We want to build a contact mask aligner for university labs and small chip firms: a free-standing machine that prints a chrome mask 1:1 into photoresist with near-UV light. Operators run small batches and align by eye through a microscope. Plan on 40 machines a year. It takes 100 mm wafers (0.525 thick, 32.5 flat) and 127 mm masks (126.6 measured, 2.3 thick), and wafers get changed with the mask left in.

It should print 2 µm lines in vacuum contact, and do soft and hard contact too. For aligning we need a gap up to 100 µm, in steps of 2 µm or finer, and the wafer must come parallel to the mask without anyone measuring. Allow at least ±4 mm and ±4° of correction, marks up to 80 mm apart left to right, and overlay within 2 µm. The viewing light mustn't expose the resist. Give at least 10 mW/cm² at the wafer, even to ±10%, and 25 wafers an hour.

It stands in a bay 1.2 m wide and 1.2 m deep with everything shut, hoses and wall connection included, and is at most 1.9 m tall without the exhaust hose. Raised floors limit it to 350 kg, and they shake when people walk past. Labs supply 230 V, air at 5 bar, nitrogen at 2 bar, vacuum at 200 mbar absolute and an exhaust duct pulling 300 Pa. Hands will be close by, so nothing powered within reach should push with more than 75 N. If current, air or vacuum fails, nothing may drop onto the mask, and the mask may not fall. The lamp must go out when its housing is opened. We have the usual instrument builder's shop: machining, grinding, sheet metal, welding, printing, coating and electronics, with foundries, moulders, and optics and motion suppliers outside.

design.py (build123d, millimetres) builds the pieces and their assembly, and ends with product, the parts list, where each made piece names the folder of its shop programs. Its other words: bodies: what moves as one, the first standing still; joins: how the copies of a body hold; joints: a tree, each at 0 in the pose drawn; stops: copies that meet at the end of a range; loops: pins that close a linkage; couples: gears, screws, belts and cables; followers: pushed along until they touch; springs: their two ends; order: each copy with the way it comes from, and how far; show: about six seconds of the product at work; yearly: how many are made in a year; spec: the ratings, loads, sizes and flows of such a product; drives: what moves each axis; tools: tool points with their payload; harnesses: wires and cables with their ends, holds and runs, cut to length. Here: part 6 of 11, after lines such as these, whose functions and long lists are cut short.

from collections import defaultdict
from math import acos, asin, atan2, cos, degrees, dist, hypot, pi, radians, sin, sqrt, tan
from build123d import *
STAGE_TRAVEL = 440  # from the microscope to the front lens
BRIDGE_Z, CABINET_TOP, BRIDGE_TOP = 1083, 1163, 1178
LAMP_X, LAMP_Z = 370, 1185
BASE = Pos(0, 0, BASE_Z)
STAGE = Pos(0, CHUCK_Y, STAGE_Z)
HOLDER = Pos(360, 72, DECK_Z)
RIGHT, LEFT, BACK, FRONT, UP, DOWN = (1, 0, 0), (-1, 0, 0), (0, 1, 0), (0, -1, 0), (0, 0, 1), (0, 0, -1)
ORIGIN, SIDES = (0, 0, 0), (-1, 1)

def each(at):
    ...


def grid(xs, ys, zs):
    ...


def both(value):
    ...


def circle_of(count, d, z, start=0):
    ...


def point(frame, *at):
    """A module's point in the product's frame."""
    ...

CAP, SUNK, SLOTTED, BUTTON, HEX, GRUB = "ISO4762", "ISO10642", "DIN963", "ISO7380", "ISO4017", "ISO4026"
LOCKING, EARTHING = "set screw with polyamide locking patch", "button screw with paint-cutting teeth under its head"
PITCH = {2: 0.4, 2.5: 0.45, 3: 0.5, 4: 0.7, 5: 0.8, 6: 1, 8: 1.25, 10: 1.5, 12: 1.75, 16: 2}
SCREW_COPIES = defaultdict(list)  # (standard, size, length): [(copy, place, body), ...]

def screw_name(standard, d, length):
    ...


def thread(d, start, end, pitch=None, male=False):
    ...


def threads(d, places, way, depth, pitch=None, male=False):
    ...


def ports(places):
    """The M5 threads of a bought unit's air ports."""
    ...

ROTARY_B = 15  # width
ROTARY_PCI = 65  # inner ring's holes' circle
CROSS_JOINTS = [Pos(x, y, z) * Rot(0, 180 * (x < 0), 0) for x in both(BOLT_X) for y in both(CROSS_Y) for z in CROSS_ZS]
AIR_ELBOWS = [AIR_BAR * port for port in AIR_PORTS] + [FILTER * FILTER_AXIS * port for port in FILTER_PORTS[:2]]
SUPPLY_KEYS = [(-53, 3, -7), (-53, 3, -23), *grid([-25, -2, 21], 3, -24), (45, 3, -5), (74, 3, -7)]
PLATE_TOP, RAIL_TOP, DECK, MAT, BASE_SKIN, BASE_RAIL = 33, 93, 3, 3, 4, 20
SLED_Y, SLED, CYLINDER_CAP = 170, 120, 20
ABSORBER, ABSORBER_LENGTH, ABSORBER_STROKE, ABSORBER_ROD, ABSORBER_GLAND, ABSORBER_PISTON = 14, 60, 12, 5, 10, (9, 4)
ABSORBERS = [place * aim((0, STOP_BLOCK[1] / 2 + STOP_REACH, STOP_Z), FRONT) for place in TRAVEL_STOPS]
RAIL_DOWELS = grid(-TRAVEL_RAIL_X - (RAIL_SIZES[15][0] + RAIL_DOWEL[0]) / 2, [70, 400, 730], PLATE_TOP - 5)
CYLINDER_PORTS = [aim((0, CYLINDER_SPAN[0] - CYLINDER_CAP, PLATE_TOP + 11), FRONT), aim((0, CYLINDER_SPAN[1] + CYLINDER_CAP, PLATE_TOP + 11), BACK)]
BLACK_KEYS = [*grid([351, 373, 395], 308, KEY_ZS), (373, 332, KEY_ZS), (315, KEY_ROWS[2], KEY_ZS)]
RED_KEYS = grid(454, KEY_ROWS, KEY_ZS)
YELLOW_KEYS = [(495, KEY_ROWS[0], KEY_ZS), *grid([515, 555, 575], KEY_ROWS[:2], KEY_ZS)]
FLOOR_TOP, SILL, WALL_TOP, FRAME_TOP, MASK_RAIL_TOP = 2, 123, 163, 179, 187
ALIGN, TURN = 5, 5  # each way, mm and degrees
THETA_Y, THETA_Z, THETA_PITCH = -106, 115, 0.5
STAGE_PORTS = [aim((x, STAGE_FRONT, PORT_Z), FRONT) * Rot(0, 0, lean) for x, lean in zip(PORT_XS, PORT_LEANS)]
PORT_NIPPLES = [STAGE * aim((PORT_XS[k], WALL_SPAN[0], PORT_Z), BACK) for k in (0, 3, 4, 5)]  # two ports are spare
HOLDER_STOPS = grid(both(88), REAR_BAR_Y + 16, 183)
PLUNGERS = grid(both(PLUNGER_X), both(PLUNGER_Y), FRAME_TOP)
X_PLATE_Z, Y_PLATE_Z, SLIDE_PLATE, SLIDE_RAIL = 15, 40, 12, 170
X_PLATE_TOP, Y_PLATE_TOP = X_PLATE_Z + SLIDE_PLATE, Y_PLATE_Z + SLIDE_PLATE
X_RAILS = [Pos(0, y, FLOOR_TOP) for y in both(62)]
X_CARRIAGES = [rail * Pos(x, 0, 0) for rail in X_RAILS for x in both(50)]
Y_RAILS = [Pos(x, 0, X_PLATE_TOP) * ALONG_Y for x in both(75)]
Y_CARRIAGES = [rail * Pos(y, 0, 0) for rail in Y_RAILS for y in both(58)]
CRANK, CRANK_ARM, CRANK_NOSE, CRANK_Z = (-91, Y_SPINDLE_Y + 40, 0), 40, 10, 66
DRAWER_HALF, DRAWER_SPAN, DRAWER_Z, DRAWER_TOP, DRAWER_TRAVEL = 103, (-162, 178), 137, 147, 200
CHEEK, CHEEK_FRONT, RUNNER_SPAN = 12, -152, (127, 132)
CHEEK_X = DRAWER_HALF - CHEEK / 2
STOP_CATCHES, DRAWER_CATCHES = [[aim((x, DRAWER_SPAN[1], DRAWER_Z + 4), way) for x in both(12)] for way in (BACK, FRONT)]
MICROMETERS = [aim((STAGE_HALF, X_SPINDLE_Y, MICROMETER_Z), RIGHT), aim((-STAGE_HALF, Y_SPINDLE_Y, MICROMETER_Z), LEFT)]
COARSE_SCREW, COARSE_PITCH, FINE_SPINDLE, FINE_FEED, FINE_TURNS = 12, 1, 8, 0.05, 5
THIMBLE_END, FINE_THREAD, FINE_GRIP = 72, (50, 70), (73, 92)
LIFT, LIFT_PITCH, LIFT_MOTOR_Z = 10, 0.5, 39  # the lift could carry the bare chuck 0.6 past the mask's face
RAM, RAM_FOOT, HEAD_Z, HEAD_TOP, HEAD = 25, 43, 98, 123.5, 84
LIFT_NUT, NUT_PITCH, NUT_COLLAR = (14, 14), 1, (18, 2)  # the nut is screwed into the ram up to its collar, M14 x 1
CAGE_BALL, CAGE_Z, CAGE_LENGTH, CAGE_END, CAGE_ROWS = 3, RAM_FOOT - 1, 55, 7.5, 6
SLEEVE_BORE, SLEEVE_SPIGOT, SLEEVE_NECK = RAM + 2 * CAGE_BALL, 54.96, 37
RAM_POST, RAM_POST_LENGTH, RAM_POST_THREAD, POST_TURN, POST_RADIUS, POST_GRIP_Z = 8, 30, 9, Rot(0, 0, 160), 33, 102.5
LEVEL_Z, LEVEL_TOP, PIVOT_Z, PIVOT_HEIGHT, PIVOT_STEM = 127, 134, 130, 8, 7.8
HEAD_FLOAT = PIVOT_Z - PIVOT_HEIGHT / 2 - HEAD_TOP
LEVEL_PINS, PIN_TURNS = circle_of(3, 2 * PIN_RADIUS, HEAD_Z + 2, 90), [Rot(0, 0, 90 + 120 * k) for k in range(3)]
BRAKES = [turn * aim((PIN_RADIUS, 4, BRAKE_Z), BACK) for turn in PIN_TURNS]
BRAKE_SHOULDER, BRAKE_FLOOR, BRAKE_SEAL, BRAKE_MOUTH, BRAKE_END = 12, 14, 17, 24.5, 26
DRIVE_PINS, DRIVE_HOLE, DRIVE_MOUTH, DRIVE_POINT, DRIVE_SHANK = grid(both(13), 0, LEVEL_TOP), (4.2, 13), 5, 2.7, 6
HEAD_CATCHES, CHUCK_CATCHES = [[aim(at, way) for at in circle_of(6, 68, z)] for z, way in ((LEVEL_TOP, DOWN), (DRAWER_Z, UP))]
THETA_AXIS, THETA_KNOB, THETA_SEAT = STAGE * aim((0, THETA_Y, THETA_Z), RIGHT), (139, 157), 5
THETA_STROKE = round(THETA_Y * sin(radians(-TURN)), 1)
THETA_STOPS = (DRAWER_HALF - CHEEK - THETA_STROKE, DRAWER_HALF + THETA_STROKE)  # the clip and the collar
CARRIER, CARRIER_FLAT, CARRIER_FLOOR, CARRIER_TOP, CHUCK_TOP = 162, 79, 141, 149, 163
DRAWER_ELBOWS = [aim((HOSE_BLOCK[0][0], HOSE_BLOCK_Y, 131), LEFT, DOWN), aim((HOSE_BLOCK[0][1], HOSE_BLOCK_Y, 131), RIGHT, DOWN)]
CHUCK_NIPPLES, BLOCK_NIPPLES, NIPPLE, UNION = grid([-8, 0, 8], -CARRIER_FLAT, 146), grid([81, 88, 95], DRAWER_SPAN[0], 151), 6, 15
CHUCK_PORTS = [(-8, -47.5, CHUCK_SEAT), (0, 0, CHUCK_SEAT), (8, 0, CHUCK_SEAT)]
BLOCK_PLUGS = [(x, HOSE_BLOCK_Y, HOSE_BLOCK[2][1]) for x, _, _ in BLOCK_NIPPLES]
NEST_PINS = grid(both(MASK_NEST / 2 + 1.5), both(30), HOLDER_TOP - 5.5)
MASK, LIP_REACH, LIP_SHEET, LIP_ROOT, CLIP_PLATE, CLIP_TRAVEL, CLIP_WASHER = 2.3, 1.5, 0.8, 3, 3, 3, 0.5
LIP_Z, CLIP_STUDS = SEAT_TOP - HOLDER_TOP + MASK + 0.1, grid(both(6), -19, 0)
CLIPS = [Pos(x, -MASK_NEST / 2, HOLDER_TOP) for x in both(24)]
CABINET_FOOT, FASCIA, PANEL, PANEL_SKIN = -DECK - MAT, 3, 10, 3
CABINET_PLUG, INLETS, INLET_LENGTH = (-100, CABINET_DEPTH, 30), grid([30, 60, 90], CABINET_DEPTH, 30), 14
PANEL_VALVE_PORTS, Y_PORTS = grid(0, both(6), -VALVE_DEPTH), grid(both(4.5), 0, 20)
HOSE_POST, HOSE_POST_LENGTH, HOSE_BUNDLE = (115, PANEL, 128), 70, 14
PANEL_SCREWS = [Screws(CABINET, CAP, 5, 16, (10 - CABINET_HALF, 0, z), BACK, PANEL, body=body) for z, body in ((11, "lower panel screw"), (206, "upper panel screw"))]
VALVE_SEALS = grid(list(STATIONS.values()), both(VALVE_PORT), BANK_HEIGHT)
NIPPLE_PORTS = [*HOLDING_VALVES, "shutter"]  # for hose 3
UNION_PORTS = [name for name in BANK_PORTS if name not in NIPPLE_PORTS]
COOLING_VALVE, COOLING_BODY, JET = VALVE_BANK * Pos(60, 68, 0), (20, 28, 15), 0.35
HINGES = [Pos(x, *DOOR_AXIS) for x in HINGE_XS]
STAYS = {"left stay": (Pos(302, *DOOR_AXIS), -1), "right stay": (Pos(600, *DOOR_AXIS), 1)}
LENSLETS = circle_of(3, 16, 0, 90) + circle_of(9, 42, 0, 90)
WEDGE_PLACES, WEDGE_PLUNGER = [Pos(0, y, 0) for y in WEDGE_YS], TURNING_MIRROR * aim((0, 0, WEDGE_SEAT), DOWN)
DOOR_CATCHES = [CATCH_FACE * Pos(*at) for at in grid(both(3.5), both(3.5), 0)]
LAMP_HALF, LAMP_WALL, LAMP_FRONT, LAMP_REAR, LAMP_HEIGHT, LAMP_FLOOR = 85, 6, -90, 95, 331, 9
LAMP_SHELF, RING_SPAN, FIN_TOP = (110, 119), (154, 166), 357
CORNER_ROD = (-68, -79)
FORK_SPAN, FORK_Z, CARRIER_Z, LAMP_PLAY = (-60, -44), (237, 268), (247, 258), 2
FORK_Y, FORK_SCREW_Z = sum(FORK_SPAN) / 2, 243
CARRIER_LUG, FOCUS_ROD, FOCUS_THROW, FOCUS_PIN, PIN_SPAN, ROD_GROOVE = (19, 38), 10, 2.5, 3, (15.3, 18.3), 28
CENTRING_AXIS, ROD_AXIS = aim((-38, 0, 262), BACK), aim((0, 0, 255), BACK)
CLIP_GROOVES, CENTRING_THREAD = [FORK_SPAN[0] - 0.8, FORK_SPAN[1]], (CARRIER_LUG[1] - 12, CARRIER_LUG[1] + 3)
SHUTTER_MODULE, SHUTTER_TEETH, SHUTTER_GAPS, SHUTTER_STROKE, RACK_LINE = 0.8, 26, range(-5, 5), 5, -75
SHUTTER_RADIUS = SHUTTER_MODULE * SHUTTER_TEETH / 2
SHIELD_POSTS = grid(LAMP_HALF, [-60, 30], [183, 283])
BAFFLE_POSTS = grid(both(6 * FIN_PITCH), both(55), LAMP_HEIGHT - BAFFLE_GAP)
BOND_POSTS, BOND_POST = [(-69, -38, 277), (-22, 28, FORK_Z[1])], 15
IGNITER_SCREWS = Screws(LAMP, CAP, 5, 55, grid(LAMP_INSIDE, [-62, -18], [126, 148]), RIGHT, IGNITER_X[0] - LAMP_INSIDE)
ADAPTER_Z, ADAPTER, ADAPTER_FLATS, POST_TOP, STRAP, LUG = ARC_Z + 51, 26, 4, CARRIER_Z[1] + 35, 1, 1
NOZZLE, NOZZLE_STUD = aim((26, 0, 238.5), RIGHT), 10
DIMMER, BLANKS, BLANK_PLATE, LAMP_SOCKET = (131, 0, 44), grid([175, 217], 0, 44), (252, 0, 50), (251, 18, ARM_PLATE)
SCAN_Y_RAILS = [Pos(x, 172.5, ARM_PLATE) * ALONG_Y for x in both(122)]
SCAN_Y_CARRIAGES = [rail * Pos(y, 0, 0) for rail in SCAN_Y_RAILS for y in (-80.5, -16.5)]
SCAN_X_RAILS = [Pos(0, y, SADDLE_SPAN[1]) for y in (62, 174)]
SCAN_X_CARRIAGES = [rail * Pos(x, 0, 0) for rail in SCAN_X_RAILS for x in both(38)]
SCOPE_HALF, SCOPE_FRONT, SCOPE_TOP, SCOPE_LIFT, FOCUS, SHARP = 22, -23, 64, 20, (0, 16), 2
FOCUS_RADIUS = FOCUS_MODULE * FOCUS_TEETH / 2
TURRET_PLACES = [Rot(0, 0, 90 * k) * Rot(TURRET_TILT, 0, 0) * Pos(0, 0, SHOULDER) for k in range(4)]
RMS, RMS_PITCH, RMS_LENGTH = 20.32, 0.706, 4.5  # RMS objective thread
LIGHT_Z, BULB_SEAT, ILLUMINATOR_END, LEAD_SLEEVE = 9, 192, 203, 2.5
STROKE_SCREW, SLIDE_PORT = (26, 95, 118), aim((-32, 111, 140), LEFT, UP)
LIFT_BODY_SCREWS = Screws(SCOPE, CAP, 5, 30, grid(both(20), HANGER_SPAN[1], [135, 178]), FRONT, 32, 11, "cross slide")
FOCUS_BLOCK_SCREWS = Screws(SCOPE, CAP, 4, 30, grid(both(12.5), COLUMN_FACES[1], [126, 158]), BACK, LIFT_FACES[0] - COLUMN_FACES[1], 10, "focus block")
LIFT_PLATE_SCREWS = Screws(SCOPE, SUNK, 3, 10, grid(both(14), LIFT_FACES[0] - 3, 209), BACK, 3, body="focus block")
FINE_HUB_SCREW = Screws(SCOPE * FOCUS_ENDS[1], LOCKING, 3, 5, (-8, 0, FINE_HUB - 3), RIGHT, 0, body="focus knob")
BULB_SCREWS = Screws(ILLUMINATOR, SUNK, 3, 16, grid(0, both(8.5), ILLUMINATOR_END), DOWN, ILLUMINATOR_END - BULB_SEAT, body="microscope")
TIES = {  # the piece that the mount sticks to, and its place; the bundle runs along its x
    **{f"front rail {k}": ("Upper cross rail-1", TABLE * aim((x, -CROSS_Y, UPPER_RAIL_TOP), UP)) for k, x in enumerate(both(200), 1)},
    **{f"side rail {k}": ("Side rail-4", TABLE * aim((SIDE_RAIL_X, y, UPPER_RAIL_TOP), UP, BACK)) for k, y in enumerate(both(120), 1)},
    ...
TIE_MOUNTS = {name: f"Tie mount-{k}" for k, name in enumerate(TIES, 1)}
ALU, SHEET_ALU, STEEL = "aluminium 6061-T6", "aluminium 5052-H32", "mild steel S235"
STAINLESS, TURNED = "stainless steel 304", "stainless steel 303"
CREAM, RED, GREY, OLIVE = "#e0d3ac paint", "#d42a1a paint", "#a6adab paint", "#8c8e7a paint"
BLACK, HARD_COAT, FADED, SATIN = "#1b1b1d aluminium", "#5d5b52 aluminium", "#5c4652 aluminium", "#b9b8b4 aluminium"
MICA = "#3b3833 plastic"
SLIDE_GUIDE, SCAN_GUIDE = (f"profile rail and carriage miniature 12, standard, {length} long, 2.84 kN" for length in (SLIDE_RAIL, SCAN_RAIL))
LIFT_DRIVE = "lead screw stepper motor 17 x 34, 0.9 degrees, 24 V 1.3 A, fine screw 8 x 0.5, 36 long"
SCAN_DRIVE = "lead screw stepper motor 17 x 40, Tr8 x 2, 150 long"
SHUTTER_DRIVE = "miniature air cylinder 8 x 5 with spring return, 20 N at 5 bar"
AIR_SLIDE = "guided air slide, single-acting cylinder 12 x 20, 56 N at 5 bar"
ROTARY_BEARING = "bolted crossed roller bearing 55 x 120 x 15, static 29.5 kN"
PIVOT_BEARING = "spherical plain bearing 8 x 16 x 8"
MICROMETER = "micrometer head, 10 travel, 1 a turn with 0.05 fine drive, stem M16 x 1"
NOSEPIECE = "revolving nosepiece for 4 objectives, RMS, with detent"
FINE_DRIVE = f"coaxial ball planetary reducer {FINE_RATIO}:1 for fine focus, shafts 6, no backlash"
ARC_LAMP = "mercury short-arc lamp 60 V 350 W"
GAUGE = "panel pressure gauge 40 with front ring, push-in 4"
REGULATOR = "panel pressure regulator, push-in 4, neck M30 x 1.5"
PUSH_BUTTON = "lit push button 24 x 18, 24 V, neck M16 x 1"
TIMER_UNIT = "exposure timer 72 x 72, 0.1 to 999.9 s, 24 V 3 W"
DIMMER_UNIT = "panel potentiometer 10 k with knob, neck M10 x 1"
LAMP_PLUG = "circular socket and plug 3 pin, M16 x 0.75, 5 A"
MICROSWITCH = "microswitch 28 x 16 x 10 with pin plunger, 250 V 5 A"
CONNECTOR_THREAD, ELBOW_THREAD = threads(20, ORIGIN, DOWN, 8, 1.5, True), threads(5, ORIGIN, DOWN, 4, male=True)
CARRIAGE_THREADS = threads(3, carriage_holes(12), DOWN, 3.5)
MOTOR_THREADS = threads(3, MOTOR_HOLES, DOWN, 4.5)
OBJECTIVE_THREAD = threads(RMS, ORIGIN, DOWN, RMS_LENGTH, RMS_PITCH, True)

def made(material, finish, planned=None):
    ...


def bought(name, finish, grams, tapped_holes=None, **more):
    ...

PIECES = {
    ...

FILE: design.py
    "Micrometer sleeve": bought(MICROMETER, SATIN, 95, [thread(16, ORIGIN, (0, 0, -15), 1, True), thread(COARSE_SCREW, (0, 0, -15), (0, 0, 38), COARSE_PITCH)]),
    "Micrometer thimble": bought(MICROMETER, SATIN, 170, [thread(COARSE_SCREW, (0, 0, -8), (0, 0, 45), COARSE_PITCH, True), thread(FINE_SPINDLE, (0, 0, 45), (0, 0, THIMBLE_END), FINE_FEED)]),
    "Micrometer spindle": bought(MICROMETER, SATIN, 55, [thread(FINE_SPINDLE, *grid(0, 0, list(FINE_THREAD)), FINE_FEED, True)]),
    "X plate": made(ALU, BLACK),
    "X spring": made("spring steel", "steel"),
    "X post": made("steel C45", "blackened steel"),
    "Y plate": made(ALU, BLACK),
    "Spring pad": made("steel C45", "blackened steel"),
    "Y spring": made("spring steel", "steel"),
    "Theta spring": made("spring steel", "steel"),
    "Spring guide": {"bought": "ISO2338 5x40"},
    "Crank post": made(TURNED, "stainless steel", threads(8, (0, 0, FLOOR_TOP - 2), DOWN, 9, male=True)),
    "Bell crank": made("bronze CuSn12", "bronze"),
    "Left cheek": made(ALU, HARD_COAT),
    "Right cheek": made(ALU, HARD_COAT, threads(6, (DRAWER_HALF, THETA_Y, THETA_Z), LEFT, CHEEK, THETA_PITCH)),
    "Front bar": made(ALU, HARD_COAT),
    "Drawer stop": made(ALU, HARD_COAT),
    "Bearing outer ring": bought(ROTARY_BEARING, "ground steel", 631, material="bearing steel"),
    "Bearing inner ring": bought(ROTARY_BEARING, "ground steel", 369, threads(5, circle_of(8, ROTARY_PCI, ROTARY_B), DOWN, ROTARY_B), material="bearing steel"),
    "Ram sleeve": made("bearing steel 100Cr6", "blackened steel"),
    "Ball cage": bought(f"brass ball cage {RAM} x {SLEEVE_BORE} x {CAGE_LENGTH} for a preloaded pillar guide", "brass", 65),
    "Ram post": bought(f"shoulder bolt {RAM_POST} x {RAM_POST_LENGTH}, M6, hardened and ground", "ground steel", 19, threads(6, ORIGIN, DOWN, RAM_POST_THREAD, male=True)),
    "Drive pin": bought("pointed locating pin 4 m6, shank 6, hardened", "ground steel", 0.7),
    "Lift motor": bought(LIFT_DRIVE, "black paint", 230, MOTOR_THREADS),
    "Lift screw": bought(LIFT_DRIVE, "steel", 22),
    "Lift nut": bought(LIFT_DRIVE, "brass", 14, [thread(LIFT_NUT[0], (0, 0, NUT_COLLAR[1] + 1.5), (0, 0, LIFT_NUT[1]), NUT_PITCH, True)]),
    "Theta arm": made(ALU, BLACK),
    "Theta pin": {"bought": "ISO2338 10x45"},
    "Home sensor": bought("flat inductive sensor 10 x 12 x 28, face on top, senses 3 on all metals, 24 V NPN, with lead", "black plastic", 12),
    "Theta spindle": made(TURNED, "stainless steel", [thread(6, (0, 0, THETA_STOPS[0] + 2), (0, 0, THETA_STOPS[1] - 1), THETA_PITCH, True)]),
    "Theta clip": {"bought": "DIN6799 4"},
    "Theta knob": made(ALU, "#bdbab2 aluminium"),
    "Ram": made("bearing steel 100Cr6", "blackened steel", [thread(8, point(at, 0, 0, 12), point(at), 0.75) for at in BRAKES] + threads(LIFT_NUT[0], (0, 0, RAM_FOOT + NUT_COLLAR[1]), UP, LIFT_NUT[1], NUT_PITCH)),
    "Disc magnet": {"bought": "MAGNET 5x3"},
    "Level spring": made("spring steel", "steel"),
    "Level pin": made("stainless steel 440C", "ground steel"),
    "Pin brake": made("brass C360", "brass", threads(8, (0, 0, 2), UP, BRAKE_SHOULDER - 3.5, 0.75, True)),
    "Brake piston": made(TURNED, "stainless steel"),
    "Brake seal": {"bought": "ORING 13x1.5"},
    "Brake cap": made("brass C360", "brass"),
    "Small nipple": bought("hose nipple M3 for hose 3", "chrome", 0.6, threads(3, ORIGIN, DOWN, 4, male=True)),
    "Brake distributor": bought("push-in distributor, one inlet and three outlets for hose 3", "black plastic", 9),
    "Pivot ball": bought(PIVOT_BEARING, "ground steel", 4),
    "Pivot ring": bought(PIVOT_BEARING, "ground steel", 4),
    "Levelling plate": made(ALU, HARD_COAT),
    "Drawer": made(ALU, HARD_COAT),
    "Runner": made("acetal (POM)", "white plastic"),
    "Drawer handle": made(STAINLESS, "chrome"),
    "Hose block": made(ALU, BLACK),
    "Sealing plug": bought("sealing plug 2 x 3", "stainless steel", 0.1),
    "Hose union": bought("straight hose union M5, union nut for hose 4", "#8a7c70 steel", 4, ELBOW_THREAD),
    "Chuck carrier": made(ALU, "#8c8a80 aluminium"),
    "Carrier ring": made(ALU, BLACK),
    "Chuck body": made(ALU, BLACK),
    "Link tube": bought("stainless capillary tube 1.95 x 0.2, 12 long", "stainless steel", 0.1),
    "Port seal": {"bought": "ORING 3x1"},
    "Chuck plate": made(STAINLESS, "stainless steel"),
    "Seal lip": made("silicone", "#d9694a rubber"),
    "Mask holder": made(ALU, "#76624f aluminium"),
    "Nest pin": {"bought": "ISO2338 3x8"},
    "Mask stop": made(STAINLESS, "#55554e steel"),
    "Mask clip": made(STAINLESS, "#55554e steel"),
    "Clip bolt": bought("low-head shoulder screw 4 x 3.5, M3, stainless", "stainless steel", 1, threads(3, ORIGIN, DOWN, 4.5, male=True)),
    "Clip washer": bought("wave spring washer 4.2 x 8, 0.9 free, 8 N at 0.5", "stainless steel", 0.1),
    "Left cabinet wall": made(ALU, CREAM),
    "Right cabinet wall": made(ALU, CREAM),
    "Cabinet back": made(SHEET_ALU, CREAM),
    "Connector nut": bought("lock nut M20 x 1.5", "brass", 6, threads(20, ORIGIN, UP, 4, 1.5)),
    "Bulkhead union": bought("bulkhead hose union M10 x 1", "brass", 16, threads(10, ORIGIN, DOWN, 16, 1, True)),
    "Panel nut": bought("panel nut M10 x 1", "#6b645c steel", 3, threads(10, ORIGIN, UP, 4, 1)),
    "Column": made(ALU, CREAM),
    "Gauge panel": made(ALU, CREAM),
    "Gauge case": bought(GAUGE, "chrome", 60, threads(40, ORIGIN, DOWN, 14, 1, True)),
    "Gauge dial": bought(GAUGE, "white paint", 2),
    "Gauge pointer": bought(GAUGE, "black paint", 0.2),
    "Gauge nut": bought("ring nut M40 x 1", "zinc steel", 8, threads(40, ORIGIN, UP, 6, 1)),
    "Regulator": bought(REGULATOR, "#c22f24 plastic", 130, threads(30, (0, 0, -PANEL_SKIN), UP, 9, 1.5, True)),
    "Regulator nut": bought("ring nut M30 x 1.5", "chrome", 9, threads(30, ORIGIN, UP, 4, 1.5)),
    "Regulator knob": bought(REGULATOR, "black plastic", 10),
    "Button body": bought(PUSH_BUTTON, "black plastic", 8, threads(16, ORIGIN, DOWN, 12, 1, True)),
    "Button nut": bought("ring nut M16 x 1", "zinc steel", 2, threads(16, ORIGIN, UP, 4, 1)),
    "Red button": bought(PUSH_BUTTON, "#b3231f plastic", 1),
    "Green button": bought(PUSH_BUTTON, "#188a6c plastic", 1),
    "Blue button": bought(PUSH_BUTTON, "#1765a8 plastic", 1),
    "Yellow button": bought(PUSH_BUTTON, "#c9b21c plastic", 1),
    "White button": bought(PUSH_BUTTON, "#d5d3c2 plastic", 1),
    "Needle valve": bought("panel needle valve, push-in 4 to M5, neck M10 x 1", "#8a7c70 steel", 35, threads(10, (0, 0, -PANEL_SKIN), UP, 9, 1, True) + threads(5, PANEL_VALVE_PORTS[1], UP, 7)),
    "Y fitting": bought("push-in Y fitting M5 for two hoses 4", "black plastic", 5, ELBOW_THREAD),
    "Toggle valve": bought("panel toggle valve 3/2, push-in 4, neck M10 x 1", "chrome", 35, threads(10, (0, 0, -PANEL_SKIN), UP, 9, 1, True)),
    "Valve bank": made(ALU, SATIN),
    "Solenoid valve": bought("solenoid valve 3/2, 15 wide, shut at rest, vacuum to 7 bar, orifice 1.2, 24 V 1.5 W, with leads", "#2f78b5 plastic", 38),
    "Open valve": bought("solenoid valve 3/2, 15 wide, open at rest, vacuum to 7 bar, orifice 1.2, 24 V 1.5 W, with leads", "#2f78b5 plastic", 38),
    "Purge valve": bought("solenoid valve 2/2, 15 wide, shut at rest, tight both ways, orifice 1.2, 24 V 1.5 W, with leads", "#2f78b5 plastic", 38),
    "Gallery plug": bought("screw plug M6 x 6 with thread sealant", "stainless steel", 1, threads(6, ORIGIN, DOWN, 6, male=True)),
    "Flow switch": bought("piston flow switch for gas, manifold mount, two contacts that close at 2 l/min, 48 V 0.5 A, screw terminals", "brass", 45),
    "Check valve": bought("cartridge check valve 4 x 5, soft seat, opens at 0.1 bar", "stainless steel", 0.5),
    "Relief valve": bought("pop-off relief valve M5, opens at 0.07 bar, tight under vacuum", "stainless steel", 5, ELBOW_THREAD),
    "Contact regulator": bought("miniature precision regulator, relieving, 0 to 0.1 bar, sealed at 0.05 bar, push-in 4", "black plastic", 45),
    "Cooling valve": bought(f"solenoid valve 2/2, 15 wide, shut at rest, push-in 4, fixed throttle {JET} in its outlet, 24 V 1.5 W, with leads", "#2f78b5 plastic", 45),
    "Stepper drive": bought("microstep drive 24 V 2.2 A, 86 x 55 x 21", "black plastic", 100),
    "Control board": made("FR4", "green plastic"),
    "Board spacer": bought("nylon spacer 6 x 3.2 x 8", "white plastic", 0.2, material="PA6"),
    "Hose post": bought("hexagon post M4 x 70, male and female, 7 across flats", "zinc steel", 22, threads(4, ORIGIN, DOWN, 5, male=True) + threads(4, (0, 0, HOSE_POST_LENGTH), DOWN, 8)),
    "Hose clip": bought(f"P-clip for a bundle of {HOSE_BUNDLE}", "black plastic", 1.5, material="PA6"),
    "Bridge": made("aluminium A356", CREAM),
    "Cabinet roof": made(SHEET_ALU, BLACK),
    "Roof grommet": bought("rubber grommet 16 for hole 20, wall 2", "black rubber", 1.5, material="rubber"),
    "Bridge fascia": made(SHEET_ALU, CREAM),
    "Cabinet fascia": made(SHEET_ALU, CREAM),
    "Timer": bought(TIMER_UNIT, "black plastic", 226, material="ABS"),
    "Timer face": bought(TIMER_UNIT, "#c9c9c6 paint", 8),
    "Signal lamp": bought("snap-in signal lamp 6, red, 24 V 20 mA", "#b3231f plastic", 1, material="PC"),
    "Left house wall": made(ALU, BLACK),
    "Right house wall": made(ALU, BLACK),
    "House cover": made(SHEET_ALU, CREAM),
    "House roof": made(ALU, CREAM),
    "Mirror wedge": made(ALU, BLACK),
    "Mirror retainer": made(ALU, BLACK),
    "Turning mirror": bought("front surface mirror 140 x 120 x 6, UV aluminium", "chrome", 250, material="glass"),
    "Lens cell": made(ALU, BLACK),
    "Front lens": bought("plano-convex lens 130, focal length 300, crown glass", "clear", 400, material="glass"),
    "Lens ring": made(SHEET_ALU, BLACK),
    "Light tube": made("aluminium 6063-T6", BLACK),
    "Tube plate": made(SHEET_ALU, RED),
    "Lens scale": made(STAINLESS, "stainless steel"),
    "Tube flange": made(ALU, RED),
    "Single lens holder": made(ALU, BLACK),
    "Lens plate": made(ALU, BLACK),
    "Field lens": bought("plano-convex lens 60, focal length 300, fused silica", "clear", 28, material="glass"),
    "Condenser": bought("plano-convex lens 60, focal length 75, fused silica", "clear", 70, material="glass"),
    "Lenslet": bought("plano-convex lens 12, focal length 20, fused silica", "clear", 1, material="glass"),
    "Lamp door": made(SHEET_ALU, CREAM),
    "Hinge leaf": made(ALU, BLACK),
    "Hinge foot": made(ALU, BLACK),
    "Hinge pin": {"bought": "ISO2338 4x36"},
    "Door stay": made(STEEL, "zinc steel"),
    "Stay post": made(ALU, BLACK),
    "Stay stud": made(TURNED, "stainless steel"),
    "Stay pad": made("acetal (POM)", "black plastic"),
    "Stay washer": bought("wave spring washer 7.2 x 14, 2.2 free, 50 N at 1.2", "stainless steel", 0.3),
    "Stay pivot": bought("slotted shoulder screw DIN 923 M5 x 2.5, stainless", "stainless steel", 3.5, threads(5, ORIGIN, DOWN, 7, male=True)),
    "Catch post": made(ALU, BLACK),
    "Door switch": bought(MICROSWITCH, "black plastic", 7),
    "Switch plunger": bought(MICROSWITCH, "#b3231f plastic", 0.2),
    "Door strike": made("steel DC01", "zinc steel"),
    "Lamp post": bought("hexagon post M5 x 22, male and female, 10 across flats", "zinc steel", 14, [thread(5, ORIGIN, (0, 0, -13)), *threads(5, (0, 0, CABINET_TOP - LAMP_Z), DOWN, 10, male=True)]),
    "Lamp floor": made(ALU, FADED),
    "Lamp shelf": made(ALU, FADED, threads(5, (*CORNER_ROD, LAMP_SHELF[0]), UP, LAMP_FLOOR)),
    "Left lamp wall": made(ALU, FADED),
    "Fly eye lens": bought("fly's-eye lens 25 x 3, fused silica", "clear", 3, material="glass"),
    "Right lamp wall": made(ALU, FADED),
    "Lamp back": made(ALU, "#33363a aluminium"),
    "Lamp panel": made(SHEET_ALU, FADED),
    "Corner bar": made(ALU, FADED),
    "Heat sink": made("aluminium 6063-T6", RED),
    "Light baffle": made("mica sheet", MICA),
    "Heat trap": made("aluminium 6063-T6", BLACK),
    "Corner rod": made(TURNED, "chrome", threads(5, (0, 0, LAMP_SHELF[0] + 1), UP, 22, male=True)),
    "Rod block": made(ALU, "aluminium", threads(5, ORIGIN, UP, 11)),
    "Reflector ring": made(ALU, FADED),
    "Reflector": bought("ellipsoidal mirror 146, foci 227 apart, coated glass", "#2c2a28 chrome", 170, material="glass"),
    "Lamp bulb": bought(ARC_LAMP, "clear", 12, material="glass"),
    "Lamp cap": bought(ARC_LAMP, "chrome", 8, threads(4, (0, 0, 22), UP, 9, male=True)),
    "Anode nut": made("brass C360", "chrome"),
    "Lamp adapter": made("brass C360", "brass", threads(12, (0, 0, ADAPTER_Z), UP, ADAPTER - ADAPTER_FLATS, male=True)),
    "Lamp socket": made("PTFE", "white plastic", threads(12, (0, 0, ADAPTER_Z), UP, ADAPTER - ADAPTER_FLATS)),
    "Socket sleeve": made(TURNED, "black paint"),
    "Wall liner": made("mica sheet", MICA),
    "Reflector clamp": made(ALU, BLACK),
    "Lamp carrier": made(ALU, "#33363a aluminium", [thread(6, *[point(CENTRING_AXIS, 0, 0, y) for y in CARRIER_LUG[::-1]], 0.5)]),
    "Terminal post": bought("ceramic terminal post 14 x 35, M4, 30 kV pulse", "#e8e4d4 plastic", 16, [thread(4, ORIGIN, (0, 0, 7)), thread(4, (0, 0, 35), (0, 0, 27))]),
    "Post strap": made("copper", "copper"),
    "Bond post": bought(f"brass hexagon post M3 x {BOND_POST}, male and female", "brass", 3, threads(3, ORIGIN, DOWN, 5, male=True) + threads(3, (0, 0, BOND_POST), DOWN, 7)),
    "Lead bush": made("PTFE", "white plastic"),
    "Nitrogen nozzle": bought("insulating straight hose union M5 x 10 of PTFE, union nut for hose 6", "white plastic", 2, threads(5, ORIGIN, DOWN, NOZZLE_STUD, male=True), material="PTFE"),
    "Lamp grommet": bought("silicone grommet 7 for hole 11, wall 6", "black rubber", 1, material="silicone"),
    "Thermostat": bought("bimetal thermostat, opens at 90 C, 250 V 10 A", "black plastic", 5),
    "Lamp fork": made(ALU, "#96686a aluminium", threads(5, (-68, FORK_Y, FORK_SCREW_Z), RIGHT, 22, 0.5)),
    "Lamp bracket": made(ALU, FADED),
    "Fork bolt": bought("shoulder bolt 6 x 16, M5", "steel", 7, threads(5, ORIGIN, DOWN, 8, male=True)),
    "Lamp spindle": made(TURNED, "stainless steel", threads(5, (0, 0, 52), UP, 22, 0.5, True)),
    "Lamp knob": made(ALU, BLACK),
    "Centring spindle": made(TURNED, "stainless steel", [thread(6, *grid(0, 0, list(CENTRING_THREAD)), 0.5, True)]),
    "Focus rod": made(TURNED, "stainless steel"),
    "Mirror bracket": made(ALU, "#d8c3c0 aluminium"),
    "Cold mirror": bought("cold-light mirror 152 x 95 x 3, reflects 350 to 450 nm", "#6f8482 chrome", 100, material="glass"),
    "Mirror keeper": made(SHEET_ALU, "aluminium"),
    "Mirror clip": made(ALU, "aluminium"),
    "Bracket foot": made(STAINLESS, "stainless steel"),
    "Shutter cylinder": bought(SHUTTER_DRIVE, "brass", 35, threads(6, (0, 0, 1), UP, 8, male=True)),
    "Shutter piston": bought(SHUTTER_DRIVE, "chrome", 4, threads(3, (0, 0, 57), UP, 6, male=True)),
    "Shutter rack": made(TURNED, "stainless steel"),
    "Rack guide": made(ALU, FADED),
    "Shutter pinion": made("bronze CuSn12", "bronze"),
    "Shutter blade": made(STAINLESS, "stainless steel"),
    "Shutter stud": made(TURNED, "stainless steel", threads(4, (0, 0, -12), DOWN, 4.5, male=True)),

    "Inner heat shield": made(SHEET_ALU, BLACK),
    "Outer heat shield": made(SHEET_ALU, BLACK),
    "Short spacer": bought("steel spacer 7 x 4.3 x 6", "zinc steel", 1),
    "Lead duct": made(ALU, RED),
    "Igniter": bought("arc lamp igniter 30 kV pulse, 60 V 10 A, die-cast case", "#2a2b2b paint", 2600, IGNITER_SCREWS.threads()),
    "Inlet block": made(ALU, "#8a8a4c aluminium"),
    "Inlet pipe": made("PVC", "#26272a plastic"),
    "Inlet elbow": bought("PVC socket elbow 16, 60 degrees", "#26272a plastic", 10, material="PVC"),
    "Inlet stub": made("PVC", "#26272a plastic"),
    "Hood": made(STAINLESS, "stainless steel"),
    "Hood cheek": made(STAINLESS, "stainless steel"),
    "Hood spigot": made(STAINLESS, "stainless steel"),
    "Hose cuff": made("ABS", "#c4bb9a plastic"),
    "Exhaust hose": bought("corrugated PVC exhaust hose 32 bore, 1.4 m", "#bdb69f plastic", 380, material="PVC"),
    "Wall flange": made(ALU, "aluminium"),
    "Arm plate": made(ALU, CREAM),
    "Arm wall": made(ALU, CREAM),
    "Arm lid": made(SHEET_ALU, CREAM),
    "Arm front": made(SHEET_ALU, CREAM),
    "Dimmer": bought(DIMMER_UNIT, "zinc steel", 20, threads(10, (0, 0, -FASCIA), UP, 7, 1, True)),
    "Dimmer knob": bought(DIMMER_UNIT, "chrome", 8),
    "Hole plug": bought("snap-in blanking plug 10", "black plastic", 1, material="PA6"),
    "Blanking plate": bought("snap-in blanking plate 24 x 18", "#35342f plastic", 2, material="PA6"),
    "Socket plate": made(ALU, CREAM, threads(16, LAMP_SOCKET, UP, 10, 0.75)),
    "Illuminator plug": bought(LAMP_PLUG, "zinc steel", 35, threads(16, ORIGIN, DOWN, 10, 0.75, True)),
    "Plug boot": bought(LAMP_PLUG, "black plastic", 2),
    "Scan rail": bought(SCAN_GUIDE, "ground steel", 143),
    "Scan carriage": bought(SCAN_GUIDE, "ground steel", 34, CARRIAGE_THREADS),
    "Scan stop": {"bought": "ISO2338 6x30"},
    "Saddle": made(ALU, BLACK),
    "Cross slide": made(ALU, BLACK),
    "X motor mount": made(ALU, BLACK),
    "Y motor mount": made(ALU, BLACK),
    "Nut block": made(ALU, BLACK),
    "Scan motor": bought(SCAN_DRIVE, "aluminium", 54, MOTOR_THREADS),
    "Scan stator": bought(SCAN_DRIVE, "black paint", 220),
    "Scan screw": bought(SCAN_DRIVE, "rolled steel", 51),
    "Scan nut": bought(SCAN_DRIVE, "brass", 14),
    "Drop block": made(ALU, BLACK),
    "Tongue": made(STEEL, CREAM),
    "Hanger": made(ALU, CREAM),
    "Air slide body": bought(AIR_SLIDE, "aluminium", 380, LIFT_BODY_SCREWS.threads() + ports([SLIDE_PORT])),
    "Air slide table": bought(AIR_SLIDE, "aluminium", 220, FOCUS_BLOCK_SCREWS.threads() + LIFT_PLATE_SCREWS.threads()),
    "Lift plate": made(SHEET_ALU, BLACK),
    "Focus block": made(ALU, CREAM),
    "Focus bush": made("bronze CuSn12", "bronze"),
    "Friction washer": {"bought": "DIN137 M6"},
    "Focus cover": made(ALU, CREAM),
    "Focus gib": made("phosphor bronze", "bronze"),
    "Focus pinion": made(TURNED, "stainless steel"),
    "Focus knob": made(ALU, SATIN),
    "Fine knob": bought(FINE_DRIVE, SATIN, 12),
    "Reducer case": bought(FINE_DRIVE, SATIN, 35),
    "Reducer hub": bought(FINE_DRIVE, "ground steel", 9, threads(3, FINE_HUB_SCREW.places, RIGHT, 5)),
    "Focus column": made("brass C360", SATIN),
    "Focus rack": made("brass C360", "brass"),
    "Focus stop": made(SHEET_ALU, BLACK),
    "Microscope body": made(ALU, CREAM, threads(20, (SCOPE_HALF, 0, LIGHT_Z), LEFT, 8, 1)),
    "Beam splitter": bought("beam splitter cube 14", "clear", 7, material="glass"),
    "Yellow filter": bought("yellow filter glass 18 in an aluminium slide 29 x 33 x 4", "aluminium", 10),
    "Microscope cover": made(SHEET_ALU, CREAM),
    "Turret plate": bought(NOSEPIECE, SATIN, 45),
    "Turret": bought(NOSEPIECE, SATIN, 110, [thread(RMS, at.position, (at * Pos(0, 0, -5)).position, RMS_PITCH) for at in TURRET_PLACES]),
    "Objective 5x": bought("microscope objective 5x / 0.09, RMS", "chrome", 60, OBJECTIVE_THREAD),
    "Objective 10x": bought("microscope objective 10x / 0.20, RMS", "chrome", 60, OBJECTIVE_THREAD),
    "Objective 20x": bought("microscope objective 20x / 0.40, RMS", "chrome", 60, OBJECTIVE_THREAD),
    "Turret cap": bought("dust cap, RMS", "black plastic", 2, OBJECTIVE_THREAD),
    "Binocular head": bought("binocular tube, 30 degrees, for eyepieces 23.2", "black paint", 750),
    "Eyepiece": bought("eyepiece 10x, barrel 23.2", "#141414 chrome", 45),
    "Illuminator tube": made(ALU, BLACK, [*threads(20, (0, 0, 16), UP, 4.5, 1, True), *threads(30, (0, 0, 103), DOWN, 5.5, 1, True)]),
    "Collector lens": bought("plano-convex lens 24, focal length 50", "clear", 5, material="glass"),
    "Illuminator filter": bought("yellow long-pass filter glass 24 x 2, blocks under 495 nm", "#e3c11c plastic", 2, material="glass"),
    "Illuminator barrel": made(ALU, BLACK, [*threads(30, (0, 0, 96), UP, 8, 1), *threads(46, (0, 0, ILLUMINATOR_END - 3), DOWN, 10, 1)]),
    "Bulb sleeve": made(ALU, "#2e2624 aluminium", threads(46, (0, 0, ILLUMINATOR_END - 4.5), DOWN, 4.5, 1, True)),
    "Illuminator lamp": bought("microscope bulb 6 V 15 W in its holder, with lead", "zinc steel", 40, BULB_SCREWS.threads()),
    "Tie mount": bought("self-adhesive cable tie mount 19 x 19", "black plastic", 0.8, material="PA6"),
}
for name, entry in PIECES.items():
    if "bought" not in entry:
        entry["folder"] = name.lower().replace(" ", "_")
for standard, d, length in SCREW_COPIES:
    finish = "zinc steel" if standard in (SUNK, SLOTTED, HEX) or d > 8 else "blackened steel"
    head = d / 2 if standard == SLOTTED else 0
    listed = {"threads": threads(d, (0, 0, -head), DOWN, length - head, male=True)} if standard in (SLOTTED, LOCKING, EARTHING) else {}
    PIECES[screw_name(standard, d, length)] = {"bought": f"{standard} M{d}x{length}", "finish": finish, **listed}


def copies(piece, count, first=1):
    return [f"{piece}-{first + k}" for k in range(count)]


def shared(piece, *counts):
    """A stock part that serves in several places: its copies, lot by lot in the assembly's order."""
    lots = [copies(piece, count, 1 + sum(counts[:k])) for k, count in enumerate(counts)]
    return [lot if len(lot) > 1 else lot[0] for lot in lots]


AIR_FITTINGS, STAGE_FITTINGS, DRAWER_FITTINGS, HOLDER_FITTING = shared("Hose elbow", len(AIR_ELBOWS), len(STAGE_PORTS), len(DRAWER_ELBOWS), 1)
TRAVEL_FITTINGS, SLIDE_FITTING = shared("Cylinder elbow", len(CYLINDER_PORTS), 1)
WAFER_FITTING, BANK_FITTINGS = shared("Hose union", 1, len(UNION_PORTS))
STAGE_BARBS, BANK_BARBS = shared("Port nipple", len(PORT_NIPPLES), len(NIPPLE_PORTS))
BRAKE_BARBS, CHUCK_BARBS, BLOCK_BARBS = shared("Small nipple", len(BRAKES), len(CHUCK_NIPPLES), len(BLOCK_NIPPLES))
CHUCK_RINGS, VALVE_RINGS = shared("Port seal", len(CHUCK_PORTS), len(VALVE_SEALS))
BLOCK_STOPPERS, HOLDER_STOPPER = shared("Sealing plug", len(BLOCK_PLUGS), 1)
CABINET_BULKHEADS, LAMP_BULKHEAD = shared("Bulkhead union", len(INLETS), 1)
INLET_NUTS, VALVE_NUTS, LAMP_BULKHEAD_NUT, DIMMER_NUT = shared("Panel nut", len(INLETS), 3, 1, 1)
BOX_CONNECTORS, SUPPLY_CONNECTORS, CABINET_CONNECTOR = ["Mains connector-1", "Panel connector-1"], ["Mains connector-2", "Lamp connector-1"], "Panel connector-2"
BOX_ROCKER, SUPPLY_ROCKER = shared("Mains switch", 1, 1)
LIFT_PROBE, DRAWER_PROBE, SADDLE_PROBE, CROSS_PROBE = shared("Home sensor", 1, 1, 1, 1)
TABLE_NUTS = copies("Nut M8", len(CROSS_JOINTS))
RAIL_PINS = copies("Nest pin", len(RAIL_DOWELS), len(NEST_PINS) + 1)
HOLDER_PINS, PANEL_PINS, DOOR_PINS = shared("Hinge pin", len(HOLDER_STOPS), 2, len(HINGES))
ABSORBER_RANGES = {"front absorber": (0, ABSORBER_STROKE), "rear absorber": (-ABSORBER_STROKE, 0)}
CHUCK_KEYS = copies("Drive pin", len(DRIVE_PINS))
HOLDER_PLUNGERS, RAM_PLUNGER, MIRROR_PLUNGERS, ROD_PLUNGER, FILTER_PLUNGER = shared("Ball plunger", len(PLUNGERS), 1, len(WEDGE_PLACES), 1, 1)
SPINDLE_CLIPS = copies("Theta clip", 2, 2)
BAFFLE_SPACERS, *SHIELD_SPACERS = shared("Short spacer", len(BAFFLE_POSTS), *[len(SHIELD_POSTS)] * 3)
HEAD_MAGNETS, CHUCK_MAGNETS, STOP_MAGNETS, DRAWER_MAGNETS, DOOR_MAGNETS = shared("Disc magnet", *map(len, (HEAD_CATCHES, CHUCK_CATCHES, STOP_CATCHES, DRAWER_CATCHES, DOOR_CATCHES)))
X_WAYS, Y_WAYS = shared("Stage rail", len(X_RAILS), len(Y_RAILS))
X_BLOCKS, Y_BLOCKS = shared("Stage carriage", len(X_CARRIAGES), len(Y_CARRIAGES))
SADDLE_WAYS, CROSS_WAYS = shared("Scan rail", len(SCAN_Y_RAILS), len(SCAN_X_RAILS))
SADDLE_BLOCKS, CROSS_BLOCKS = shared("Scan carriage", len(SCAN_Y_CARRIAGES), len(SCAN_X_CARRIAGES))
X_THIMBLE, Y_THIMBLE = shared("Micrometer thimble", 1, 1)
X_SPINDLE, Y_SPINDLE = shared("Micrometer spindle", 1, 1)

BODIES = {
    "frame": ["Base plate-1"],
    "stage": [*copies("Travel carriage", 4), "Travel sled-1", "Sled driver-1", "Stage floor-1", "Travel dog-1", "Trailing arm-1", "Right stage wall-1", "Left stage wall-1",
              "Stage back-1", "Stage front-1", *STAGE_FITTINGS, *STAGE_BARBS, *copies("Stage rocker", 2), "Front cleat-1", "Contact lamp-1",
              "Chuck valve-1", "Side tab-1", "Mask frame-1", "Left mask rail-1", "Right mask rail-1", "Rear bar-1", *HOLDER_PINS,
              "Holder sensor-1", *HOLDER_PLUNGERS, *X_WAYS, *copies("Micrometer sleeve", 2), "X spring-1", "Crank post-1"],
    "x slide": ["Spring guide-1", *X_BLOCKS, *Y_WAYS, "X plate-1", "X post-1"],
    "y slide": [*Y_BLOCKS, "Y plate-1", *copies("Spring pad", 2), *copies("Spring guide", 2, 2), "Y spring-1", "Theta spring-1", "Left cheek-1", "Right cheek-1",
                "Front bar-1", "Drawer stop-1", *STOP_MAGNETS, DRAWER_PROBE, "Brake distributor-1", "Bearing outer ring-1"],
    "x micrometer": [X_THIMBLE],
    "y micrometer": [Y_THIMBLE],
    "x fine drive": [X_SPINDLE],
    "y fine drive": [Y_SPINDLE],
    "crank": ["Bell crank-1"],
    "rotary table": ["Bearing inner ring-1", "Ram sleeve-1", "Ball cage-1", "Ram post-1", "Lift motor-1", "Theta arm-1", "Theta pin-1", LIFT_PROBE],
    "lift screw": ["Lift screw-1"],
    "lift": ["Lift nut-1", "Ram-1", RAM_PLUNGER, *copies("Level spring", 3), *copies("Pin brake", 3), *copies("Brake piston", 3),
             *copies("Brake seal", 3), *copies("Brake cap", 3), *BRAKE_BARBS],
    "theta knob": ["Theta spindle-1", "Theta clip-1", "Theta knob-1"],
    "head float": ["Pivot ball-1"],
    "levelling head": ["Pivot ring-1", "Levelling plate-1", *CHUCK_KEYS, *HEAD_MAGNETS],
    "drawer": ["Drawer-1", *DRAWER_MAGNETS, *copies("Runner", 2), "Drawer handle-1", "Hose block-1", *DRAWER_FITTINGS, WAFER_FITTING,
               *BLOCK_BARBS, *BLOCK_STOPPERS],
    "chuck": [*CHUCK_BARBS, "Chuck carrier-1", "Carrier ring-1", "Chuck body-1", *copies("Link tube", 3), *CHUCK_RINGS,
              "Chuck plate-1", "Seal lip-1", *CHUCK_MAGNETS],
    "mask holder": ["Mask holder-1", HOLDER_STOPPER, *copies("Nest pin", 4), HOLDER_FITTING, "Mask stop-1", *copies("Clip bolt", 4), *copies("Clip washer", 4)],
    **{f"mask clip {k}": [f"Mask clip-{k}"] for k in (1, 2)},
    "gauge panel": ["Gauge panel-1", *copies("Gauge case", 6), *copies("Gauge dial", 6), *copies("Gauge pointer", 6), *copies("Gauge nut", 6),
                    *copies("Regulator", 3), *copies("Regulator nut", 3), *copies("Button body", 6), *copies("Button nut", 6), "Red button-1",
                    "Green button-1", "Blue button-1", "Yellow button-1", *copies("White button", 2), *copies("Needle valve", 2), "Toggle valve-1",
                    *VALVE_NUTS, *copies("Y fitting", 2), "Hose post-1", "Hose clip-1"],
    "lamp door": ["Lamp door-1", *copies("Hinge leaf", 2), "Door strike-1", *copies("Stay stud", 2), *copies("Stay pad", 4), *copies("Stay washer", 2)],
    "door switch": ["Switch plunger-1"],
    **{name: [f"Absorber rod-{k}"] for k, name in enumerate(ABSORBER_RANGES, 1)},
    **{name: [f"Door stay-{k}"] for k, name in enumerate(STAYS, 1)},
    "lamp": ["Lamp bulb-1", *copies("Lamp cap", 2), "Anode nut-1", "Lamp adapter-1", "Lamp socket-1", "Socket sleeve-1", "Nitrogen nozzle-1"],
    "lamp carrier": ["Lamp carrier-1", *copies("Terminal post", 2), "Post strap-1", "Bond post-2", ROD_PLUNGER],
    "lamp fork": ["Lamp fork-1"],
    "lamp knob": ["Lamp spindle-1", "Lamp knob-1"],
    "centring knob": ["Centring spindle-1", *SPINDLE_CLIPS, "Lamp knob-2"],
    "arc focus knob": ["Focus rod-1", "Lamp knob-3"],
    "shutter rack": ["Shutter piston-1", "Shutter rack-1"],
    "shutter": ["Shutter pinion-1", "Shutter blade-1"],
    "dimmer": ["Dimmer knob-1"],
    "saddle": [*SADDLE_BLOCKS, *CROSS_WAYS, "Scan stop-2", "Saddle-1", "X motor mount-1", "Nut block-1", "Scan nut-1",
               "Scan motor-2", "Scan stator-2", CROSS_PROBE],
    "cross slide": [*CROSS_BLOCKS, "Cross slide-1", "Scan nut-2", "Drop block-1", "Tongue-1", "Hanger-1", "Air slide body-1", SLIDE_FITTING, "Reed switch-3"],
    "saddle screw": ["Scan screw-1"],
    "cross screw": ["Scan screw-2"],
    "focus block": ["Air slide table-1", "Lift plate-1", "Focus block-1", *copies("Focus bush", 2), "Focus cover-1", "Focus gib-1", "Reducer case-1"],
    "focus knob": [*copies("Friction washer", 2), "Focus pinion-1", "Focus knob-1", "Reducer hub-1"],
    "fine knob": ["Fine knob-1"],
    "microscope": ["Focus column-1", "Focus rack-1", "Focus stop-1", "Microscope body-1", "Beam splitter-1", FILTER_PLUNGER, "Microscope cover-1",
                   "Turret plate-1", "Binocular head-1", *copies("Eyepiece", 2), "Illuminator tube-1", "Collector lens-1", "Illuminator barrel-1",
                   "Illuminator filter-1", "Bulb sleeve-1", "Illuminator lamp-1"],
    "filter slide": ["Yellow filter-1"],
    "turret": ["Turret-1", "Objective 5x-1", "Objective 10x-1", "Objective 20x-1", "Turret cap-1"],
}
BODIES |= {f"level pin {k}": [f"Level pin-{k}"] for k in (1, 2, 3)} | {f"regulator {k}": [f"Regulator knob-{k}"] for k in (1, 2, 3)}
for like in SCREW_COPIES.values():
    for copy, _, body in like:
        BODIES.setdefault(body, []).append(copy)
for name, (host, _) in TIES.items():
    next((members for members in BODIES.values() if host in members), BODIES["frame"]).append(TIE_MOUNTS[name])


# ---------------------------------------------------------------- joins


def joined(kind, *pairs):
    """Each pair is two copies, copies and the one that they are joined to, or two rows of copies."""
    rows = [(each(a), each(b)) for a, b in pairs]
    return [[copy, b[k * len(b) // len(a)], kind] for a, b in rows for k, copy in enumerate(a)]


TABLE_LEGS, ISOLATORS = copies("Table leg", 4), copies("Air isolator", 4)
TABLE_SIDES = {"left side": (TABLE_LEGS[:2], copies("Side rail", 2), copies("Rail tab", 4)), "right side": (TABLE_LEGS[2:], copies("Side rail", 2, 3), copies("Rail tab", 4, 5))}
EDGE_BANDS = copies("Side edge band", 2) + copies("Front edge band", 2)
DECK_KEYS = copies("Black key", len(BLACK_KEYS)) + copies("Red key", len(RED_KEYS)) + copies("Yellow key", len(YELLOW_KEYS))
DISPLAY_PARTS = [*copies("Supply key", len(SUPPLY_KEYS)), "Supply display-1"]
DECKS, MATS = ["Left deck-1", "Middle deck-1", "Key deck-1"], ["Left mat-1", "Middle mat-1", "Key mat-1"]

JOINS = [
    *joined("weld", (copies("Foot plate", 4), TABLE_LEGS), (copies("Corner guard", 4), copies("Guard plate", 4)), ([*copies("Hood cheek", 2), "Hood spigot-1"], "Hood-1")),
    *joined("weld", *[(rails * 2, legs) for legs, rails, _ in TABLE_SIDES.values()], *[(tabs, rails * 2) for _, rails, tabs in TABLE_SIDES.values()]),
    *joined("rests", (ISOLATORS, TABLE_LEGS), (["Top plate-1"] * 4, ISOLATORS), (copies("Base foot", 4), "Table top-1"), (copies("Case foot", 8), "Shelf-1"), (["Hood-1"] * 2, ["Heat sink-1", "Igniter-1"])),
    *joined("glue", ("Table top-1", "Top plate-1"), (EDGE_BANDS, "Table top-1"), (copies("Band cover", 2), "Front edge band-1"), ("Trough liner-1", "Base plate-1")),
    *joined("glue", (copies("Case foot", 8), ["Box floor-1", "Supply floor-1"])),
    *joined("glue", (MATS, DECKS)),  # by peelable tape
    *joined("glue", (STOP_MAGNETS, "Drawer stop-1"), (DRAWER_MAGNETS, "Drawer-1")),
    *joined("glue", (HEAD_MAGNETS + CHUCK_KEYS, "Levelling plate-1"), (CHUCK_MAGNETS, "Chuck carrier-1")),
    *joined("glue", ("Inlet pipe-1", "Inlet block-1"), (["Inlet pipe-1", "Inlet stub-1"], "Inlet elbow-1")),
    *joined("solder", (DISPLAY_PARTS, "Display board-1"), (DECK_KEYS, "Key board-1")),
    *joined("glue", ("Seal lip-1", "Chuck body-1"), ("Lens scale-1", "Tube plate-1")),
    *joined("glue", (BLOCK_STOPPERS, "Hose block-1"), (HOLDER_STOPPER, "Mask holder-1"), (["Hose cuff-1", "Wall flange-1"], "Exhaust hose-1")),
    *joined("glue", (copies("Link tube", 3), "Chuck body-1"), (copies("Link tube", 3), "Chuck carrier-1")),  # sealed at both ends
    *joined("glue", (copies("Lenslet", 2 * len(LENSLETS)), copies("Lens plate", 2)), (["Field lens-1", "Condenser-1"], copies("Single lens holder", 2))),
    *joined("glue", ("Fly eye lens-1", "Left lamp wall-1"), (DOOR_MAGNETS, "Catch post-1"), ("Door strike-1", "Lamp door-1")),
    *joined("glue", ("Beam splitter-1", "Microscope body-1"), (["Illuminator filter-1", "Collector lens-1"], "Illuminator tube-1"), ("Carrier ring-1", "Chuck carrier-1")),
    *joined("glue", *[(TIE_MOUNTS[name], host) for name, (host, _) in TIES.items()]),
    *joined("press", (HOLDER_PINS, "Rear bar-1"), ("Theta pin-1", "Theta arm-1")),
    *joined("press", ("Pivot ring-1", "Levelling plate-1"), (copies("Nest pin", 4), "Mask holder-1"), (copies("Brake cap", 3), copies("Pin brake", 3))),
    *joined("press", (PANEL_PINS, "Right cabinet wall-1"), (DOOR_PINS, copies("Hinge foot", 2)), (copies("Focus bush", 2), "Focus block-1")),
    *joined("press", ("Scan stop-1", "Arm plate-1"), ("Scan stop-2", "Saddle-1"), ("Hose cuff-1", "Hood spigot-1"), ("Lead bush-1", "Right lamp wall-1")),
    *joined("press", ("Spring guide-1", "X plate-1"), (copies("Spring guide", 2, 2), copies("Spring pad", 2))),
    *joined("press", (RAIL_PINS, "Base plate-1"), ("Check valve-1", "Valve bank-1")),
    *joined("press", (copies("Gauge pointer", 6), copies("Gauge case", 6))),
    *joined("snap", (SUPPLY_ROCKER, "Supply bezel-1"), (BOX_ROCKER, "Box front-1"), (DECK_KEYS, "Key deck-1"), (copies("Stage rocker", 2), "Stage front-1")),
    *joined("snap", (["Timer-1", *copies("Signal lamp", 2)], "Bridge fascia-1"), ([*copies("Hole plug", 2), "Blanking plate-1"], "Arm front-1")),
    *joined("rests", (copies("Eyepiece", 2), "Binocular head-1")),
    *joined("clamp", (copies("Leg strap", 2), "Table leg-1"), (copies("Leg strap", 2), "Air manifold-1"), (copies("Reed switch", 2), "Travel cylinder-1"), ("Reed switch-3", "Air slide body-1")),
]

# ---------------------------------------------------------------- axes, doors and handles


def joint(name, kind, on, at, axis, span=None, **more):
    """The joint has the name of the body that it moves."""
    return {"name": name, "type": kind, "on": on, "moves": name, "at": at, "axis": list(axis), **({"range": list(span)} if span else {}), **more}


def heading(frame, way=UP):
    """A module's direction in the product's frame."""
    return [round(v, 5) + 0.0 for v in (frame * Pos(*way)).position - frame.position]


def stop(name, at, *between):
    return {"joint": name, "at": at, "between": list(between)}


def follower(name, toward, *between):
    return {"joint": name, "between": list(between), "toward": toward}


def spring(copy, frame, length, start, end):
    return {"copy": copy, "from": [start, point(frame, 0, 0, 0)], "to": [end, point(frame, 0, 0, length)]}


def drive(name, fixed, moving, rated, speed, brake=False):
    return {"joint": name, "by": [fixed, moving], "rated": rated, "peak": 1.2 * rated, "speed": speed, "brake": brake}


THETA_TURNS = THETA_STROKE / THETA_PITCH
CRANK_SWING, SHUTTER_SWING, FOCUS_SWING = degrees(asin(ALIGN / CRANK_ARM)), degrees(SHUTTER_STROKE / SHUTTER_RADIUS), [degrees(at / FOCUS_RADIUS) for at in FOCUS]
WEDGE, PANEL_SWING, PANEL_SCREW_TURNS, LAMP_PITCH = 0.5, 96, 21, 0.5
ROD_SWING = degrees(asin(LAMP_PLAY / FOCUS_THROW))
PANEL_CATCHES = ["lower panel screw", "upper panel screw"]

JOINTS = [
    joint("stage", "slide", "frame", point(BASE, 0, SLED_Y, PLATE_TOP + 15), BACK, (0, STAGE_TRAVEL)),
    *[joint(name, "slide", "frame", point(BASE * at, 0, 0, ABSORBER_GLAND / 2), heading(at, DOWN), span) for (name, span), at in zip(ABSORBER_RANGES.items(), ABSORBERS)],
    joint("x micrometer", "screw", "stage", point(STAGE * MICROMETERS[0]), RIGHT, both(360 * ALIGN / COARSE_PITCH), pitch=COARSE_PITCH),
    joint("y micrometer", "screw", "stage", point(STAGE * MICROMETERS[1]), LEFT, both(360 * ALIGN / COARSE_PITCH), pitch=COARSE_PITCH),
    *[joint(f"{axis} fine drive", "screw", f"{axis} micrometer", point(STAGE * at, 0, 0, sum(FINE_THREAD) / 2), heading(at), both(360 * FINE_TURNS), pitch=FINE_FEED) for axis, at in zip("xy", MICROMETERS)],
    joint("crank", "hinge", "stage", point(STAGE, *CRANK[:2], CRANK_Z + 6), UP, both(CRANK_SWING)),
    joint("x slide", "slide", "stage", point(STAGE, 0, 0, X_PLATE_Z), RIGHT, both(ALIGN)),
    joint("y slide", "slide", "x slide", point(STAGE, 0, 0, Y_PLATE_Z), BACK, both(ALIGN)),
    joint("theta knob", "screw", "y slide", point(THETA_AXIS, 0, 0, CHEEK_X), RIGHT, both(360 * THETA_TURNS), pitch=THETA_PITCH, after={"lift": LIFT}),
    joint("rotary table", "hinge", "y slide", point(STAGE, 0, 0, Y_PLATE_TOP + 7.5), UP, both(TURN)),
    joint("lift", "slide", "rotary table", point(STAGE, 0, 0, CAGE_Z + CAGE_LENGTH / 2), UP, (0, LIFT)),
    joint("lift screw", "hinge", "rotary table", point(STAGE, 0, 0, LIFT_MOTOR_Z), UP),
    joint("head float", "slide", "lift", point(STAGE, 0, 0, PIVOT_Z), UP, (-HEAD_FLOAT, 0), holds_by="load"),
    joint("levelling head", "ball", "head float", point(STAGE, 0, 0, PIVOT_Z), UP, range={"tilt": both(WEDGE), "lean": both(WEDGE), "turn": both(0.05)}),
    *[joint(f"level pin {k + 1}", "slide", "lift", point(STAGE, x, y, HEAD_TOP), UP, (-HEAD_FLOAT - 0.4, 0.4)) for k, (x, y, _) in enumerate(LEVEL_PINS)],
    joint("drawer", "slide", "y slide", point(STAGE, 0, 0, RUNNER_SPAN[1]), FRONT, (0, DRAWER_TRAVEL)),
    joint("chuck", "turn-slide", "drawer", point(STAGE, 0, 0, CARRIER_FLOOR), UP, range={"slide": [0, LEVEL_TOP + LIFT - DRAWER_Z], "turn": both(TURN)}),
    joint("mask holder", "slide", "frame", point(HOLDER), heading(Rot(0, 0, -28) * Rot(-8, 0, 0), FRONT), (0, 110), loose=True),
    *[joint(f"mask clip {k}", "slide", "mask holder", point(HOLDER * clip, 0, CLIP_STUDS[0][1], CLIP_PLATE / 2), FRONT, (0, CLIP_TRAVEL), holds_by=[f"Clip washer-{2 * k}", f"Mask clip-{k}"])
      for k, clip in enumerate(CLIPS, 1)],
    *[joint(name, "screw", "frame", point(screw.heads[0]), FRONT, (0, 360 * PANEL_SCREW_TURNS), pitch=PITCH[5], comes_out=True) for name, screw in zip(PANEL_CATCHES, PANEL_SCREWS)],
